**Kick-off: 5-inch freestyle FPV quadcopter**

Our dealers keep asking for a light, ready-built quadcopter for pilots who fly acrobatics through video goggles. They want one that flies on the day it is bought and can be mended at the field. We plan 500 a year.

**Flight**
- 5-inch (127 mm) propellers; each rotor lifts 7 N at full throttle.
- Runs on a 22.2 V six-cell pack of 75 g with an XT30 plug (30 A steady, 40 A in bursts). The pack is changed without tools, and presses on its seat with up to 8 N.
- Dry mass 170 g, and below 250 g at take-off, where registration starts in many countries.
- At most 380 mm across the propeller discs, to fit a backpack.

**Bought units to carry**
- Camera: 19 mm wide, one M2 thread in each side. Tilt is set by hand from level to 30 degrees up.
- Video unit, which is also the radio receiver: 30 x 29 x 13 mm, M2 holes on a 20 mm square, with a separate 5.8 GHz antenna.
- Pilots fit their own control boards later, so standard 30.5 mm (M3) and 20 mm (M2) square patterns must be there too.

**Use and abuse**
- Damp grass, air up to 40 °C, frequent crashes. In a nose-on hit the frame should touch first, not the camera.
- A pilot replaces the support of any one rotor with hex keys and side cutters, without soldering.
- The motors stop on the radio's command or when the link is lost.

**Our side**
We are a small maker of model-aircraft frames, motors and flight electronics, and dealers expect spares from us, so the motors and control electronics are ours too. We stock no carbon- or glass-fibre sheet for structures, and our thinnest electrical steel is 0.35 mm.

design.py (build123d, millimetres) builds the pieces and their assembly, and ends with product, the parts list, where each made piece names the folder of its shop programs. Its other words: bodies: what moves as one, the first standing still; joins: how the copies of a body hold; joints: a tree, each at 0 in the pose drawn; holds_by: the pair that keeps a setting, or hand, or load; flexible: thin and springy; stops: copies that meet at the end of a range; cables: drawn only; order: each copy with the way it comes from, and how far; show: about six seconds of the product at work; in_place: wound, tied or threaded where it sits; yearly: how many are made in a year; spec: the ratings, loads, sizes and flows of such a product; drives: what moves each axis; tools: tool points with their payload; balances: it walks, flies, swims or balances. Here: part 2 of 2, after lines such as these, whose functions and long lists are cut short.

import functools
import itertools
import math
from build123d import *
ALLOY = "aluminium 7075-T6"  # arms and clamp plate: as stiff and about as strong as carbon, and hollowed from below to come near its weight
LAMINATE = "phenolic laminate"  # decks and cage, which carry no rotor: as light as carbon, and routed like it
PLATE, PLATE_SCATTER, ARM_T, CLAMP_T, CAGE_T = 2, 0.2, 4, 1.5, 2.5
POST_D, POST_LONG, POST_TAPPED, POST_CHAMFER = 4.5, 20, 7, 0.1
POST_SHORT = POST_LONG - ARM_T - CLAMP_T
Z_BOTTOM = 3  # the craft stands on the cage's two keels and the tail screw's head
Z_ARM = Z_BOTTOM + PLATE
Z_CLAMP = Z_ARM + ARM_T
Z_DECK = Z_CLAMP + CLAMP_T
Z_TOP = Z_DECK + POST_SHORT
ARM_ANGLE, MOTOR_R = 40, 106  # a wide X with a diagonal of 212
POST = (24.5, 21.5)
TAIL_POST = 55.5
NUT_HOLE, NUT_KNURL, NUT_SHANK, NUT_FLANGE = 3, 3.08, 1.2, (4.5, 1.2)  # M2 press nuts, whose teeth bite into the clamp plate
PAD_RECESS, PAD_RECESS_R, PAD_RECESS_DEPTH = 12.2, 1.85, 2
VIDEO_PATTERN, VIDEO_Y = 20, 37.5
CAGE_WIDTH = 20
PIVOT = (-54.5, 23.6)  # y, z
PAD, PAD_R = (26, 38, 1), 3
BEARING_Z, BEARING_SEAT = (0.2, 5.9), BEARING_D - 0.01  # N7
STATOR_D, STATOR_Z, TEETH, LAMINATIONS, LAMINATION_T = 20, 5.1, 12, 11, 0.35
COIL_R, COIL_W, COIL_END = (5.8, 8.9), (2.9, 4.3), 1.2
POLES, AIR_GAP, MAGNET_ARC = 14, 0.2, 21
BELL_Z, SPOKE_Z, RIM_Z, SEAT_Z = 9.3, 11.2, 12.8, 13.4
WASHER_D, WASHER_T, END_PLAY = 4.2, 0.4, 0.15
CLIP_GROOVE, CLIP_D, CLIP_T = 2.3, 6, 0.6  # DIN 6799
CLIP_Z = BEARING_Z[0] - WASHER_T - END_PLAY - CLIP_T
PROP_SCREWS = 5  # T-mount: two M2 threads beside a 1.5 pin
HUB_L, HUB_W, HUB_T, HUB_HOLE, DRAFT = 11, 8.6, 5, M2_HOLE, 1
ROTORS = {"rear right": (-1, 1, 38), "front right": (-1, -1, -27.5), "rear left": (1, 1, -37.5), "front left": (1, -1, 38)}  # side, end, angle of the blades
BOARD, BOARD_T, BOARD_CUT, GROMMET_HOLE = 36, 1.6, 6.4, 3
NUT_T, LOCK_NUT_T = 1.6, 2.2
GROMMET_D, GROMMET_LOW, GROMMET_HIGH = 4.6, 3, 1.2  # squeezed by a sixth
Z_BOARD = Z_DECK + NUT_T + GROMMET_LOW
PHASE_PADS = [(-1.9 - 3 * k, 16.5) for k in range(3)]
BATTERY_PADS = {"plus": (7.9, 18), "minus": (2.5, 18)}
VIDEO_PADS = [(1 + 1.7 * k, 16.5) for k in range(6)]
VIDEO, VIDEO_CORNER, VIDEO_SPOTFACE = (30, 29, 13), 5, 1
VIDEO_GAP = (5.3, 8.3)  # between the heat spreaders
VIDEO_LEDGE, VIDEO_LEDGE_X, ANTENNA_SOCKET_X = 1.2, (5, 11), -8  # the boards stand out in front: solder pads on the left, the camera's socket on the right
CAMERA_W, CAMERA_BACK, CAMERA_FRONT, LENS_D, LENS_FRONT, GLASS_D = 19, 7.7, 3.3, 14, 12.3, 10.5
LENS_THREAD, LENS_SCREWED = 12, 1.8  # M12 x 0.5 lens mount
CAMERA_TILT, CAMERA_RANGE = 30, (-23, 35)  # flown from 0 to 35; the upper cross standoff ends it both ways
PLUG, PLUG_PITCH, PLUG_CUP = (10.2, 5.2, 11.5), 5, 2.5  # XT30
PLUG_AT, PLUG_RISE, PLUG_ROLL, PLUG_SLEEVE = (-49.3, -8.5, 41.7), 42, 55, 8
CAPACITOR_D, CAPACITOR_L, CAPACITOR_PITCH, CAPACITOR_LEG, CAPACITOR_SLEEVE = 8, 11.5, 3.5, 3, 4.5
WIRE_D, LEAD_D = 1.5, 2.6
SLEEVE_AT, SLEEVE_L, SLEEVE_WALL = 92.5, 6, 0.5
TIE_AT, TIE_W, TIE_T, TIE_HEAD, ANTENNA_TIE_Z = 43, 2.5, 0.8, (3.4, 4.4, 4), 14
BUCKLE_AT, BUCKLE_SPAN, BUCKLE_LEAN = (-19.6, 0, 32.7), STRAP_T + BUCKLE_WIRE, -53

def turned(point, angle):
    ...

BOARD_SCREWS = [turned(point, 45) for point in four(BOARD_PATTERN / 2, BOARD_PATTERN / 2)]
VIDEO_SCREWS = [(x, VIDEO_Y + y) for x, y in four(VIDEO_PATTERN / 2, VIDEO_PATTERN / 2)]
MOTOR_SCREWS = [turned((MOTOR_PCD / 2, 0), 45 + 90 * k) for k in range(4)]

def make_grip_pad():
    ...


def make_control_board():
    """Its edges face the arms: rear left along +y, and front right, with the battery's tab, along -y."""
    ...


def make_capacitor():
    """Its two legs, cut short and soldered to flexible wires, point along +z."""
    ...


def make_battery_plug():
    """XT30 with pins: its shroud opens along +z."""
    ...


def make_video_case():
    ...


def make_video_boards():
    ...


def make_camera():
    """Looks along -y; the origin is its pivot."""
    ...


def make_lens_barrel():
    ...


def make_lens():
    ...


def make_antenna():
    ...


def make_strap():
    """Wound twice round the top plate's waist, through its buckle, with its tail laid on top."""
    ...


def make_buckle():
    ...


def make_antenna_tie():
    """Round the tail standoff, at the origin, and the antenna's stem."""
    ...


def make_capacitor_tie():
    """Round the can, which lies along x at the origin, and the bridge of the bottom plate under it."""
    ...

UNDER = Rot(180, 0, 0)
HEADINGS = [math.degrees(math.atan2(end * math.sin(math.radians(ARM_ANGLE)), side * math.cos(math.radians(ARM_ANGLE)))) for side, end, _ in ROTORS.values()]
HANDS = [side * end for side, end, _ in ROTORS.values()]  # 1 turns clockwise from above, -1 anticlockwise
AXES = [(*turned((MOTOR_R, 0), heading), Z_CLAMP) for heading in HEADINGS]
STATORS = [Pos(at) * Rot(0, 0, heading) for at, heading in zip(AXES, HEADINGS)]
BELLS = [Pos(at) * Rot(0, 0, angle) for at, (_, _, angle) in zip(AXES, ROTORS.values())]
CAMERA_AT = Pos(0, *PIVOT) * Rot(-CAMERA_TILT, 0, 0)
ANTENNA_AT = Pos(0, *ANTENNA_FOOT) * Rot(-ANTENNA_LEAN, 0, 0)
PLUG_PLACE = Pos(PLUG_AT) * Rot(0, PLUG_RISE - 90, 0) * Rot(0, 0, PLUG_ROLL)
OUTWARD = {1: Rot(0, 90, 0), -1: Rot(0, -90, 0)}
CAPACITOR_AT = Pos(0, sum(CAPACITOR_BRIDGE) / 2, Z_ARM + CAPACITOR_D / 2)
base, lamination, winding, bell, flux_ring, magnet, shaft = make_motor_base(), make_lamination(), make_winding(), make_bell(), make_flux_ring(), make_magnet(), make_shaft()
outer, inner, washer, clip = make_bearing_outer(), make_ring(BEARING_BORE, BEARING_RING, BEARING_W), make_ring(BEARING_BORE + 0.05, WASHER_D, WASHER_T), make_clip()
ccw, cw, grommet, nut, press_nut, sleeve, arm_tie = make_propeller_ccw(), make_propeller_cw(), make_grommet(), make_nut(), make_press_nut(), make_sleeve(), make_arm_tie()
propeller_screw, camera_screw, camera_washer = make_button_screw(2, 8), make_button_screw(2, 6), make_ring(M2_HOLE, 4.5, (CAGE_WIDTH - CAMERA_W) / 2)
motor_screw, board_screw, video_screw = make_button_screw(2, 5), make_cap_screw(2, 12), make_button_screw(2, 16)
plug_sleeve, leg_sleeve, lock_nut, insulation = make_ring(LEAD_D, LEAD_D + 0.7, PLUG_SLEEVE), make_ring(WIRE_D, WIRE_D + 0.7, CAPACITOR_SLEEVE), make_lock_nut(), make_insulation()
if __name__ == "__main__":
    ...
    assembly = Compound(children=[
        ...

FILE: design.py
        Pos(0, 0, Z_TOP + PLATE) * make_grip_pad(),  # Grip pad-1
        make_strap(),  # Battery strap-1
        Pos(BUCKLE_AT) * Rot(0, BUCKLE_LEAN, 0) * make_buckle(),  # Strap buckle-1
        *[place * base for place in STATORS],  # Motor base
        *[place * Pos(x, y, PAD_RECESS_DEPTH - ARM_T) * UNDER * motor_screw for place in STATORS for x, y in MOTOR_SCREWS],  # Motor screw
        *[place * Pos(0, 0, STATOR_Z + k * LAMINATION_T) * lamination for place in STATORS for k in range(LAMINATIONS)],  # Stator lamination
        *[place * insulation for place in STATORS],  # Stator insulation
        *[place * winding for place in STATORS],  # Stator winding
        *[place * Pos(0, 0, z) * outer for place in STATORS for z in BEARING_Z],  # Bearing outer ring
        *[place * Pos(0, 0, z) * inner for place in BELLS for z in BEARING_Z],  # Bearing inner ring
        *[place * shaft for place in BELLS],  # Motor shaft
        *[place * Pos(0, 0, z) * washer for place in BELLS for z in (CLIP_Z + CLIP_T, BELL_Z - WASHER_T)],  # Thrust washer
        *[place * Pos(0, 0, CLIP_Z) * clip for place in BELLS],  # Shaft clip
        *[place * bell for place in BELLS],  # Motor bell
        *[place * flux_ring for place in BELLS],  # Flux ring
        *[place * Rot(0, 0, (k + 0.5) * 360 / POLES - MAGNET_ARC / 2) * magnet for place in BELLS for k in range(POLES)],  # Magnet
        *[place * Pos(0, 0, SEAT_Z) * ccw for place, hand in zip(BELLS, HANDS) if hand < 0],  # Propeller CCW
        *[place * Pos(0, 0, SEAT_Z) * cw for place, hand in zip(BELLS, HANDS) if hand > 0],  # Propeller CW
        *[place * Pos(side * PROP_SCREWS / 2, 0, SEAT_Z + HUB_T) * propeller_screw for place in BELLS for side in (1, -1)],  # Propeller screw
        *[Rot(0, 0, heading) * Pos(SLEEVE_AT, 0, Z_CLAMP) * sleeve for heading in HEADINGS],  # Lead sleeve
        *[Rot(0, 0, heading) * Pos(TIE_AT, 0, Z_CLAMP) * Rot(0, 0, 180 * (hand > 0)) * arm_tie for heading, hand in zip(HEADINGS, HANDS)],  # Arm tie
        *[Pos(x, y, Z_CLAMP) * UNDER * board_screw for x, y in BOARD_SCREWS],  # Board screw
        *[Pos(x, y, Z_DECK) * nut for x, y in BOARD_SCREWS],  # Nut
        *[Pos(x, y, Z_BOARD + BOARD_T + GROMMET_HIGH) * lock_nut for x, y in BOARD_SCREWS],  # Lock nut
        *[Pos(x, y, Z_DECK + NUT_T) * grommet for x, y in BOARD_SCREWS],  # Grommet
        Pos(0, 0, Z_BOARD) * Rot(0, 0, -45) * make_control_board(),  # Control board-1
        CAPACITOR_AT * OUTWARD[-1] * make_capacitor(),  # Capacitor-1
        *[CAPACITOR_AT * OUTWARD[-1] * Pos(0, side * CAPACITOR_PITCH / 2, CAPACITOR_L / 2) * leg_sleeve for side in (1, -1)],  # Capacitor sleeve
        CAPACITOR_AT * make_capacitor_tie(),  # Capacitor tie-1
        PLUG_PLACE * make_battery_plug(),  # Battery plug-1
        *[PLUG_PLACE * Pos(side * PLUG_PITCH / 2, 0, -PLUG_SLEEVE) * plug_sleeve for side in (1, -1)],  # Plug sleeve
        Pos(0, VIDEO_Y, Z_ARM) * make_video_case(),  # Video unit-1
        Pos(0, VIDEO_Y, Z_ARM) * make_video_boards(),  # Video boards-1
        *[Pos(x, y, Z_ARM + VIDEO[2] - VIDEO_SPOTFACE) * video_screw for x, y in VIDEO_SCREWS],  # Video screw
        *[Pos(x, y, Z_BOTTOM - NUT_T) * nut for x, y in VIDEO_SCREWS],  # Nut
        ANTENNA_AT * make_antenna(),  # Antenna-1
        Pos(0, TAIL_POST, ANTENNA_TIE_Z) * make_antenna_tie(),  # Antenna tie-1
        CAMERA_AT * make_camera(),  # Camera-1
        CAMERA_AT * make_lens_barrel(),  # Lens barrel-1
        CAMERA_AT * make_lens(),  # Lens-1
        *[Pos(side * CAMERA_W / 2, *PIVOT) * OUTWARD[side] * camera_washer for side in (1, -1)],  # Camera washer
        *[Pos(side * (CAGE_WIDTH / 2 + CAGE_T), *PIVOT) * OUTWARD[side] * camera_screw for side in (1, -1)],  # Camera screw
    ])


# ---------------------------------------------------------------- product
def copies(name, first, last):
    return [f"{name}-{n}" for n in range(first, last + 1)]


def of_motor(name, k, each=1):
    return copies(name, k * each + 1, (k + 1) * each)


def thread(d, start, end, male=False):
    return {"male": male, "d": d, "pitch": {2: 0.4, 3: 0.5, 12: 0.5}[d], "from": list(start), "to": list(end)}


def point(place, x, y, z):
    return list((place * Pos(x, y, z)).position)


def way(place, x, y, z):
    return list((place * Pos(x, y, z)).position - place.position)


def on_frame(place, at, toward):
    return ["frame", point(place, *at), way(place, *toward)]


def edge_of_board(heading):
    """x along the board's edge that faces the arm, y out from the board's middle."""
    return Rot(0, 0, 90 * math.floor(heading / 90) - 45)


def phase_wire(k, phase):
    """From the winding out between the base's lobes, along the arm, round the standoff and over the board's edge into its hole."""
    arm, edge, hand = Rot(0, 0, HEADINGS[k]) * Pos(0, 0, Z_CLAMP), edge_of_board(HEADINGS[k]), HANDS[k]
    across, flat, sleeved = (phase - 1) * WIRE_D, WIRE_D / 2 + 0.05, WIRE_D / 2 + SLEEVE_WALL + 0.05
    post = turned(POST, 45)
    rank = 1 + hand * (phase - 1)  # 0 lies next to the standoff
    beside, height = hand * (post[0] - POST_D / 2 - 1.1 - 1.4 * rank), Z_DECK + 3.6 - 1.1 * rank
    along, out = PHASE_PADS[phase]
    return {"d": WIRE_D, "finish": "black rubber", "through": [
        on_frame(arm, (MOTOR_R - COIL_R[0] - 1, across * 0.9, STATOR_Z - COIL_END - 0.6), (-1, 0, -0.7)),
        on_frame(arm, (SLEEVE_AT + SLEEVE_L / 2 - 1, across, sleeved), (-1, 0, 0)),
        on_frame(arm, (SLEEVE_AT - SLEEVE_L / 2, across, sleeved), (-1, 0, 0)),
        on_frame(arm, (68, across, flat + 0.6), (-1, 0, 0)),
        on_frame(arm, (TIE_AT + 2, across, flat), (-1, 0, 0)),
        on_frame(arm, (TIE_AT - 1, across, flat), (-1, 0, 0)),
        on_frame(edge, (beside, post[1] - 0.5, height), (0, -1, 0.2)),
        on_frame(edge, ((beside + 2 * along) / 3, 24.5, Z_BOARD + BOARD_T + 0.3), ((along - beside) / 10, -1, 0.35)),
        on_frame(edge, (along, out, Z_BOARD + BOARD_T + WIRE_D / 2), ((along - beside) / 30, -1, -0.2))]}


def battery_lead(pole, finish, route):
    pad = point(edge_of_board(HEADINGS[1]), *BATTERY_PADS[pole], Z_BOARD + BOARD_T + LEAD_D / 2)
    pin = PLUG_PITCH / 2 * (1 if pole == "plus" else -1)
    return {"d": LEAD_D, "finish": finish, "through": [["frame", pad, [-1, 0, 0]], *[["frame", at, toward] for at, toward in route],
                                                      *[on_frame(PLUG_PLACE, (pin, 0, -back), (0, 0, 1)) for back in (PLUG_SLEEVE, PLUG_CUP)]]}


def capacitor_wire(pole, finish, route):
    """From a leg, over the arm, to the underside of the battery's pad."""
    leg = CAPACITOR_PITCH / 2 * (-1 if pole == "plus" else 1)
    pad = point(edge_of_board(HEADINGS[1]), *BATTERY_PADS[pole], Z_BOARD - WIRE_D / 2)
    return {"d": WIRE_D, "finish": finish, "through": [*[on_frame(CAPACITOR_AT, (-CAPACITOR_L / 2 - out, leg, 0), (-1, 0, 0)) for out in (CAPACITOR_LEG, CAPACITOR_SLEEVE)],
                                                      *[["frame", at, toward] for at, toward in route], ["frame", pad, [0, 1, 0.2]]]}


def video_wire(k, finish):
    """In a slack arch over the motor's wires, so that the board can sway."""
    x, y, z = point(edge_of_board(HEADINGS[2]), *VIDEO_PADS[k], Z_BOARD + BOARD_T + 0.4)
    across, ledge = VIDEO_LEDGE_X[0] + 0.5 + k, VIDEO_Y - VIDEO[1] / 2 - VIDEO_LEDGE / 2
    return {"d": 0.8, "finish": finish, "through": [["frame", [x, y, z], [0, 1, 1]], ["frame", [across + 1.5, ledge - 4, z + 4], [-0.7, 1, 0]], ["frame", [across, ledge, Z_ARM + VIDEO[2] - 1], DOWN],
                                                    ["frame", [across, ledge, Z_ARM + VIDEO_GAP[1]], DOWN]]}


def motor_steps(k):
    n, up, down = k + 1, [0, 0, 1], [0, 0, -1]
    lower, upper = ([f"Bearing outer ring-{i}", f"Bearing inner ring-{i}"] for i in (2 * k + 1, 2 * k + 2))
    return [
        {"group": f"rotor {n}", "steps": [
            {"put": [f"Motor bell-{n}"]},
            {"put": [f"Motor shaft-{n}"], "from": down, "travel": 12},
            {"put": [f"Flux ring-{n}"], "from": down, "travel": 15},
            {"put": of_motor("Magnet", k, POLES), "from": down, "travel": 15},
            {"put": [f"Thrust washer-{2 * n}"], "from": down, "travel": 15}]},
        {"group": f"stator {n}", "steps": [  # stacked on a mandrel with a flat, and bonded into one
            *[{"put": [sheet], "from": up, "travel": 8} for sheet in of_motor("Stator lamination", k, LAMINATIONS)],
            {"put": [f"Stator insulation-{n}"], "in_place": "poured"},  # dipped with its bore and rim masked, and baked
            {"put": [f"Stator winding-{n}"], "in_place": "wound"}]},
        {"group": f"motor {n}", "steps": [
            {"put": [f"Motor base-{n}"]},
            {"put": [f"@stator {n}"], "from": up, "travel": 8},
            {"put": lower, "from": down, "travel": 8},
            {"put": upper, "from": up, "travel": 8},
            {"put": [f"@rotor {n}"], "from": up, "travel": 15},
            {"put": [f"Thrust washer-{2 * n - 1}"], "from": down, "travel": 5},
            {"put": [f"Shaft clip-{n}"], "from": way(BELLS[k], -1, 0, 0), "travel": 14}]},
        {"put": [f"@motor {n}"], "from": up, "travel": 20},
        {"put": of_motor("Motor screw", k, 4), "from": down, "travel": 12},
        {"put": [f"Lead sleeve-{n}"], "in_place": "threaded"}]  # over the free ends of the motor's three wires


UP, DOWN, LEFT, RIGHT = [0, 0, 1], [0, 0, -1], [1, 0, 0], [-1, 0, 0]
PROPELLERS = ["Propeller CCW-1", "Propeller CW-1", "Propeller CW-2", "Propeller CCW-2"]
ARM_NAMES = ["Mirrored arm-1", "Arm-1", "Arm-2", "Mirrored arm-2"]
THRUST = 7  # N, of each rotor
CARBON = "#2b2c2e plastic"
CAMERA_UNIT = "digital FPV camera 19 x 19, 720p, with 2.1 mm lens (Caddx Nebula Pro)"
VIDEO_UNIT = "digital 5.8 GHz video transmitter and radio receiver, 7.4 to 26.4 V, 5 W (Caddx Vista)"
LENS_MOUNT = (LENS_THREAD, (0, -CAMERA_FRONT, 0), (0, LENS_SCREWED - CAMERA_FRONT, 0))
VIDEO_Z = Z_ARM + sum(VIDEO_GAP) / 2

product = {
    "name": "Inch freestyle FPV quadcopter",
    "yearly": 500,
    "balances": True,
    "pieces": {
        "Bottom plate": {"folder": "bottom_plate", "material": LAMINATE, "finish": CARBON},
        "Arm": {"folder": "arm", "material": ALLOY, "finish": "black anodised"},
        "Mirrored arm": {"folder": "mirrored_arm", "material": ALLOY, "finish": "black anodised"},
        "Clamp plate": {"folder": "clamp_plate", "material": ALLOY, "finish": "black anodised"},
        "Top plate": {"folder": "top_plate", "material": LAMINATE, "finish": CARBON},
        "Cage plate": {"folder": "cage_plate", "material": LAMINATE, "finish": CARBON},
        "Grip pad": {"folder": "grip_pad", "material": "rubber", "finish": "black rubber"},
        "Short standoff": {"folder": "short_standoff", "material": "aluminium 6061-T6", "finish": "grey anodised", "threads": [thread(3, (0, 0, 0), (0, 0, POST_SHORT))]},
        "Long standoff": {"folder": "long_standoff", "material": "aluminium 6061-T6", "finish": "aluminium",
                          "threads": [thread(3, (0, 0, 0), (0, 0, POST_TAPPED)), thread(3, (0, 0, POST_LONG), (0, 0, POST_LONG - POST_TAPPED))]},
        "Motor base": {"folder": "motor_base", "material": "aluminium 7075-T6", "finish": "black anodised"},
        "Stator lamination": {"folder": "stator_lamination", "material": "electrical steel M270-35A", "finish": "steel"},
        "Motor bell": {"folder": "motor_bell", "material": "aluminium 6061-T6", "finish": "gold anodised"},
        "Flux ring": {"folder": "flux_ring", "material": "structural steel S355", "finish": "blackened steel"},
        "Motor shaft": {"folder": "motor_shaft", "material": "stainless steel 420", "finish": "steel"},
        "Propeller CCW": {"folder": "propeller_ccw", "material": "PC", "finish": "#a6a6a8 plastic"},
        "Propeller CW": {"folder": "propeller_cw", "material": "PC", "finish": "#a6a6a8 plastic"},
        "Control board": {"folder": "control_board", "material": "FR4", "finish": "black plastic"},
        "Stator winding": {"bought": "enamelled copper wire 0.3, wound as the 12 coils of a 2004 brushless motor, 1600 KV, 25.2 V, 13 A", "material": "copper", "finish": "copper", "grams": 2.8},
        "Stator insulation": {"bought": "insulating epoxy resin, class F, coated 0.12 thick and baked", "material": "resin", "finish": "#2f6b45 plastic", "grams": 0.14},
        "Magnet": {"bought": "neodymium arc magnet N52SH, 4 x 4.4 x 1", "material": "neodymium", "finish": "nickel", "grams": 0.127},
        "Bearing outer ring": {"bought": "BEARING 683"},
        "Bearing inner ring": {"bought": "BEARING 683"},
        "Thrust washer": {"bought": "brass shim washer 3 x 4.2 x 0.4", "material": "brass", "finish": "brass", "grams": 0.02},
        "Shaft clip": {"bought": "DIN6799 2.3"},
        "Press nut": {"bought": "knurled press nut M2 for a 3 mm hole, flange 4.5 x 1.2", "material": "steel", "finish": "zinc steel", "grams": 0.16, "threads": [thread(2, (0, 0, NUT_FLANGE[1]), (0, 0, -NUT_SHANK))]},
        "Arm bolt": {"bought": "ISO4762 M2x10", "finish": "blackened steel"},
        "Standoff screw": {"bought": "button head socket screw M3x12", "material": "aluminium 7075-T6", "finish": "gold anodised", "grams": 0.31, "threads": [thread(3, (0, 0, 0), (0, 0, -12), True)]},
        "Tail screw": {"bought": "ISO4762 M3x8", "finish": "blackened steel"},
        "Gold screw": {"bought": "dome head socket screw M3x8", "material": "aluminium 7075-T6", "finish": "gold anodised", "grams": 0.26, "threads": [thread(3, (0, 0, 0), (0, 0, -8), True)]},
        "Motor screw": {"bought": "button head socket screw M2x5", "material": "steel", "finish": "blackened steel", "grams": 0.17, "threads": [thread(2, (0, 0, 0), (0, 0, -5), True)]},
        "Board screw": {"bought": "ISO4762 M2x12", "finish": "blackened steel"},
        "Video screw": {"bought": "button head socket screw M2x16", "material": "stainless steel 304", "finish": "stainless steel", "grams": 0.4, "threads": [thread(2, (0, 0, 0), (0, 0, -16), True)]},
        "Nut": {"bought": "ISO4032 M2"},
        "Lock nut": {"bought": "ISO10511 M2"},
        "Propeller screw": {"bought": "button head socket screw M2x8 with a nylon locking patch", "material": "stainless steel 304", "finish": "stainless steel", "grams": 0.25, "threads": [thread(2, (0, 0, 0), (0, 0, -8), True)]},
        "Camera screw": {"bought": "button head socket screw M2x6", "material": "steel", "finish": "blackened steel", "grams": 0.2, "threads": [thread(2, (0, 0, 0), (0, 0, -6), True)]},
        "Camera washer": {"bought": "nylon washer 2.2 x 4.5 x 0.5", "material": "PA6", "finish": "black plastic", "grams": 0.01},
        "Grommet": {"bought": "silicone damping grommet M2 for a 3 mm hole in a 1.6 board", "material": "silicone", "finish": "yellow rubber", "grams": 0.07},
        "Capacitor": {"bought": "low-ESR electrolytic capacitor 220 uF 35 V, 8 x 11.5", "material": "aluminium", "finish": "#1d2440 plastic", "grams": 1},
        "Battery plug": {"bought": "XT30 battery plug, 2 poles, 30 A, 40 A peak", "material": "PA6", "finish": "#f5c242 plastic", "grams": 1},
        "Video unit": {"bought": VIDEO_UNIT, "material": "aluminium", "finish": "aluminium", "grams": 12},
        "Video boards": {"bought": VIDEO_UNIT, "material": "FR4", "finish": "black plastic", "grams": 7},
        "Antenna": {"bought": "5.8 GHz circular antenna on a semi-rigid stem, U.FL lead (Micro AXII)", "material": "ABS", "finish": "black plastic", "grams": 2.2},
        "Camera": {"bought": CAMERA_UNIT, "material": "ABS", "finish": "#b9bbbd plastic", "grams": 3.5,
                   "threads": [thread(*LENS_MOUNT), *[thread(2, (side * CAMERA_W / 2, 0, 0), (side * (CAMERA_W / 2 - 4), 0, 0)) for side in (1, -1)]]},
        "Lens barrel": {"bought": CAMERA_UNIT, "material": "aluminium", "finish": "black plastic", "grams": 2.2, "threads": [thread(*LENS_MOUNT, True)]},
        "Lens": {"bought": CAMERA_UNIT, "material": "glass", "finish": "#33484a plastic", "grams": 0.3},
        "Battery strap": {"bought": "battery strap 20 x 220, aramid webbing with hook and loop", "material": "fabric", "finish": "black fabric", "grams": 3, "flexible": True},
        "Strap buckle": {"bought": "strap buckle 20, a ring of 1.4 steel wire", "material": "steel", "finish": "chrome", "grams": 0.6},
        "Arm tie": {"bought": "cable tie 2.5 x 100, nylon, 80 N", "material": "pa66", "finish": "black plastic", "grams": 0.12, "flexible": True},
        "Antenna tie": {"bought": "cable tie 2.5 x 100, nylon, 80 N", "material": "pa66", "finish": "black plastic", "grams": 0.12, "flexible": True},
        "Capacitor tie": {"bought": "cable tie 2.5 x 100, nylon, 80 N", "material": "pa66", "finish": "black plastic", "grams": 0.12, "flexible": True},
        "Capacitor sleeve": {"bought": "heat-shrink sleeve 2.4, 4.5 long", "material": "rubber", "finish": "black rubber", "grams": 0.01},
        "Lead sleeve": {"bought": "heat-shrink sleeve 4.8, 6 long", "material": "rubber", "finish": "black rubber", "grams": 0.04},
        "Plug sleeve": {"bought": "heat-shrink sleeve 3.2, 8 long", "material": "rubber", "finish": "black rubber", "grams": 0.03},
    },
    "bodies": {
        "frame": ["Bottom plate-1"],
        **{f"{name} rotor": [*of_motor("Motor bell", k), *of_motor("Motor shaft", k), *of_motor("Flux ring", k), *of_motor("Magnet", k, POLES), *of_motor("Bearing inner ring", k, 2),
                             *of_motor("Thrust washer", k, 2), *of_motor("Shaft clip", k), PROPELLERS[k], *of_motor("Propeller screw", k, 2)] for k, name in enumerate(ROTORS)},
        "camera": ["Camera-1", "Lens barrel-1", "Lens-1", "Camera screw-1", "Camera screw-2"],
    },
    "joins": [
        *[[name, "Clamp plate-1", "press"] for name in copies("Press nut", 1, 8)],
        *[[sheet, f"Motor base-{k + 1}", "glue"] for k in range(4) for sheet in of_motor("Stator lamination", k, LAMINATIONS)],
        *[[*pair, "glue"] for k in range(4) for pair in itertools.pairwise(of_motor("Stator lamination", k, LAMINATIONS))],
        *[[f"Stator insulation-{k + 1}", f"Stator lamination-{k * LAMINATIONS + 1}", "glue"] for k in range(4)],
        *[[f"Stator winding-{k + 1}", f"Stator insulation-{k + 1}", "tie"] for k in range(4)],
        *[[ring, f"Motor base-{k + 1}", "press"] for k in range(4) for ring in of_motor("Bearing outer ring", k, 2)],
        # Shaft and flux ring are bonded as well as pressed, and the finished rotor is balanced with putty
        *[[f"{piece}-{k + 1}", f"Motor bell-{k + 1}", "press"] for k in range(4) for piece in ("Motor shaft", "Flux ring")],
        *[[name, f"Flux ring-{k + 1}", "glue"] for k in range(4) for name in of_motor("Magnet", k, POLES)],
        *[[f"Shaft clip-{k + 1}", f"Motor shaft-{k + 1}", "snap"] for k in range(4)],
        *[[f"Arm tie-{k + 1}", name, "tie"] for k, name in enumerate(ARM_NAMES)],
        ["Capacitor tie-1", "Bottom plate-1", "tie"], ["Capacitor tie-1", "Capacitor-1", "tie"],
        ["Antenna tie-1", "Long standoff-1", "tie"], ["Antenna tie-1", "Antenna-1", "tie"],
        *[[name, "Battery plug-1", "press"] for name in copies("Plug sleeve", 1, 2)],  # shrunk on by heat
        *[[name, "Capacitor-1", "press"] for name in copies("Capacitor sleeve", 1, 2)],  # shrunk on by heat
        ["Lens-1", "Lens barrel-1", "glue"],  # the lens comes closed in its barrel
        ["Battery strap-1", "Top plate-1", "tie"],  # closed by its hook and loop
        ["Grip pad-1", "Top plate-1", "glue"],
    ],
    "joints": [
        *[{"name": name, "type": "hinge", "on": "frame", "moves": f"{name} rotor", "at": list(AXES[k]), "axis": [0, 0, -HANDS[k]]} for k, name in enumerate(ROTORS)],
        {"name": "camera tilt", "type": "hinge", "on": "frame", "moves": "camera", "at": [0, *PIVOT], "axis": RIGHT, "range": [end - CAMERA_TILT for end in CAMERA_RANGE],
         "holds_by": ["Camera washer-1", "Camera-1"]},
    ],
    "stops": [{"joint": "camera tilt", "at": CAMERA_RANGE[1] - CAMERA_TILT, "between": ["Lens barrel-1", "Long standoff-2"]},
              {"joint": "camera tilt", "at": CAMERA_RANGE[0] - CAMERA_TILT, "between": ["Camera-1", "Long standoff-2"]}],
    "drives": [{"joint": name, "by": [f"Stator winding-{k + 1}", f"Flux ring-{k + 1}"], "rated": 0.04, "peak": 0.075, "speed": 162000} for k, name in enumerate(ROTORS)],
    "tools": [{"on": "Grip pad-1", "at": [0, 0, Z_TOP + PLATE + PAD[2]], "payload_kg": 0.075}],  # the 6S pack under the strap
    # Rails. Battery: 6S pack, 22.2 V and 25.2 V full, through the XT30 plug and two 16 AWG leads to the board; across its pads lie the capacitor and a suppressor that clamps at 33 V.
    # Each bridge of 40 V, 80 A MOSFETs bears its motor's 13 A peak, and the board's copper and shunts all four at once, 52 A.
    # A temperature sensor sits beside each bridge; the flight controller reads all four and cuts the motors back together before a bridge overheats.
    # The flight controller reads the shunts and holds the pack to the plug's ratings, 40 A peak and 30 A steady: one rotor may lift 7 N, all four together 25 N.
    # 9 V, 1 A from a step-down converter, for the video unit alone. 5 V, 0.5 A from a second one, and 3.3 V from that for the four motor controllers.
    # A second 3.3 V regulator feeds the flight controller and the gyro, through one diode from the 5 V converter and one from USB on the bench, whose lines pass a TVS array.
    # Each motor: its own three-phase bridge on the nearest edge of the board, by three 24 AWG wires; comparators against a star point find its position, with no encoder and no brake.
    # Video unit: 9 V, two grounds, a serial pair and the radio's signal, by six wires. Camera: micro-coax from the video unit. Antenna: U.FL lead.
    # Stop: the radio's disarm switch or a lost link turns all bridges off; pulling the plug isolates.
    # the flight controller watches the pack's voltage and current, and the pack is charged off the craft.
    "cables": [
        *[phase_wire(k, phase) for k in range(4) for phase in range(3)],
        battery_lead("plus", "#c8323c plastic", [([-31, -6, 23.5], [-1, 0, 0.8])]),
        battery_lead("minus", "black rubber", [([-29, -11, 24.2], [-1, 0.1, 0.8])]),
        capacitor_wire("plus", "#c8323c plastic", [([-16.5, -22.5, 11.3], [-0.2, 1, 0.35])]),
        capacitor_wire("minus", "black rubber", [([-14.2, -19.5, 11.5], [-0.1, 1, 0.4])]),
        *[video_wire(k, f"{colour} plastic") for k, colour in enumerate(("red", "black", "white", "green", "black", "yellow"))],
        {"d": 1.6, "finish": "black rubber", "through": [
            ["camera", point(CAMERA_AT, 0, CAMERA_BACK, 0), way(CAMERA_AT, 0, 1, 0)], ["frame", [3.5, -36, 17], [0.3, 1, 0.1]], ["frame", [5, -22, 21], [0, 1, 0.1]],
            ["frame", [-8, 5, 21], [-0.5, 1, 0]], ["frame", [-10, 14.5, 20.4], [0, 1, -0.3]], ["frame", [-9, VIDEO_Y - VIDEO[1] / 2 - VIDEO_LEDGE, Z_ARM + VIDEO_GAP[1]], [0, 0.1, -1]]]},
        {"d": 1.1, "finish": "black rubber", "through": [
            on_frame(ANTENNA_AT, (0, 0, 0), (0, 0, -1)), ["frame", [-4.6, 58.6, 6.5], [-1, 0, 0]], ["frame", [-8.6, 57.4, 9], [-0.35, -0.65, 0.65]],
            ["frame", [ANTENNA_SOCKET_X, VIDEO_Y + VIDEO[1] / 2 + 0.5, VIDEO_Z], [0, -1, 0]]]},
    ],
    # The frame's and the motors' screws and the plain nuts take medium threadlocker; the propellers' screws don't, as it crazes polycarbonate.
    "order": [
        {"group": "clamp", "steps": [
            {"put": ["Clamp plate-1"]},
            {"put": copies("Press nut", 1, 8), "from": UP, "travel": 5},
            {"put": copies("Board screw", 1, 4), "from": DOWN, "travel": 15},
            {"put": copies("Nut", 1, 4), "from": UP, "travel": 12}]},
        {"put": ["Bottom plate-1"]},
        *[{"put": [name], "from": UP, "travel": 10} for name in ARM_NAMES],
        {"put": ["@clamp"], "from": UP, "travel": 15},
        {"put": copies("Arm bolt", 1, 8), "from": DOWN, "travel": 14},
        {"put": copies("Short standoff", 1, 4) + ["Long standoff-1"], "from": UP, "travel": 20},
        {"put": copies("Standoff screw", 1, 4) + ["Tail screw-1"], "from": DOWN, "travel": 18},
        *[step for k in range(4) for step in motor_steps(k)],
        {"put": ["Video unit-1", "Video boards-1"], "from": UP, "travel": 25},  # its six wires and both coaxial leads are put on beforehand, on the bench
        {"put": copies("Video screw", 1, 4), "from": UP, "travel": 22},
        {"put": copies("Nut", 5, 8), "from": DOWN, "travel": 10},
        {"group": "capacitor", "steps": [
            {"put": ["Capacitor-1"]},
            {"put": copies("Capacitor sleeve", 1, 2), "from": RIGHT, "travel": 5}]},
        {"put": ["@capacitor"], "from": UP, "travel": 20},
        {"put": ["Capacitor tie-1"], "in_place": "tied"},
        {"group": "board", "steps": [
            {"put": ["Control board-1"]},
            {"put": copies("Grommet", 1, 4), "from": DOWN, "travel": 8}]},
        {"put": ["@board"], "from": UP, "travel": 20},
        {"put": copies("Lock nut", 1, 4), "from": UP, "travel": 10},
        {"group": "plug", "steps": [
            {"put": ["Battery plug-1"]},
            {"put": copies("Plug sleeve", 1, 2), "from": way(PLUG_PLACE, 0, 0, -1), "travel": 4}]},
        {"put": ["@plug"], "from": UP, "travel": 20},  # it hangs on its two leads; these and all other wires are now soldered to the board from above
        {"put": copies("Arm tie", 1, 4), "in_place": "tied"},
        {"put": ["Top plate-1"], "from": UP, "travel": 15},
        {"put": copies("Gold screw", 1, 5), "from": UP, "travel": 12},
        {"put": ["Grip pad-1"], "from": UP, "travel": 10},
        {"put": ["Battery strap-1"], "in_place": "wound"},
        {"put": ["Strap buckle-1"], "in_place": "threaded"},  # it comes sewn to the strap, whose tail is threaded through it
        {"put": ["Antenna-1"], "from": [0, 1, 0], "travel": 15},
        {"put": ["Antenna tie-1"], "in_place": "tied"},
        {"group": "cage", "steps": [
            {"put": ["Cage plate-2"]},
            {"put": copies("Long standoff", 2, 3), "from": LEFT, "travel": 10},
            {"put": copies("Gold screw", 8, 9), "from": RIGHT, "travel": 12},
            {"put": ["Camera washer-2"], "from": LEFT, "travel": 25},
            {"put": ["Camera-1", "Lens barrel-1", "Lens-1"], "from": LEFT, "travel": 25},
            {"put": ["Camera screw-2"], "from": RIGHT, "travel": 10}]},
        {"put": ["@cage"], "path": [[-3, 0, 0], [0, -25, 0]]},
        {"put": ["Camera washer-1"], "from": LEFT, "travel": 10},
        {"put": ["Cage plate-1"], "path": [[3, 0, 0], [0, -25, 0]]},
        {"put": copies("Gold screw", 6, 7) + ["Camera screw-1"], "from": LEFT, "travel": 12},
        {"put": PROPELLERS, "from": UP, "travel": 12},
        {"put": copies("Propeller screw", 1, 8), "from": UP, "travel": 12},
    ],
    "show": [
        {"move": {"camera tilt": -CAMERA_TILT}, "seconds": 0.8},
        {"move": {"camera tilt": 0}, "seconds": 0.8},
        {"move": {name: 360 for name in ROTORS}, "seconds": 1.2},
        {"move": {name: 2880 for name in ROTORS}, "seconds": 3.5, "steady": True},
    ],
    "spec": {"grams": 170, "volts": 22.2,
             "loads": [*[{"on": name, "newtons": THRUST, "way": UP, "at": [x, y, z + SEAT_Z]} for name, (x, y, z) in zip(copies("Motor bell", 1, 4), AXES)],
                       {"on": "Grip pad-1", "newtons": 8, "way": DOWN}]},  # the pack at full thrust
}
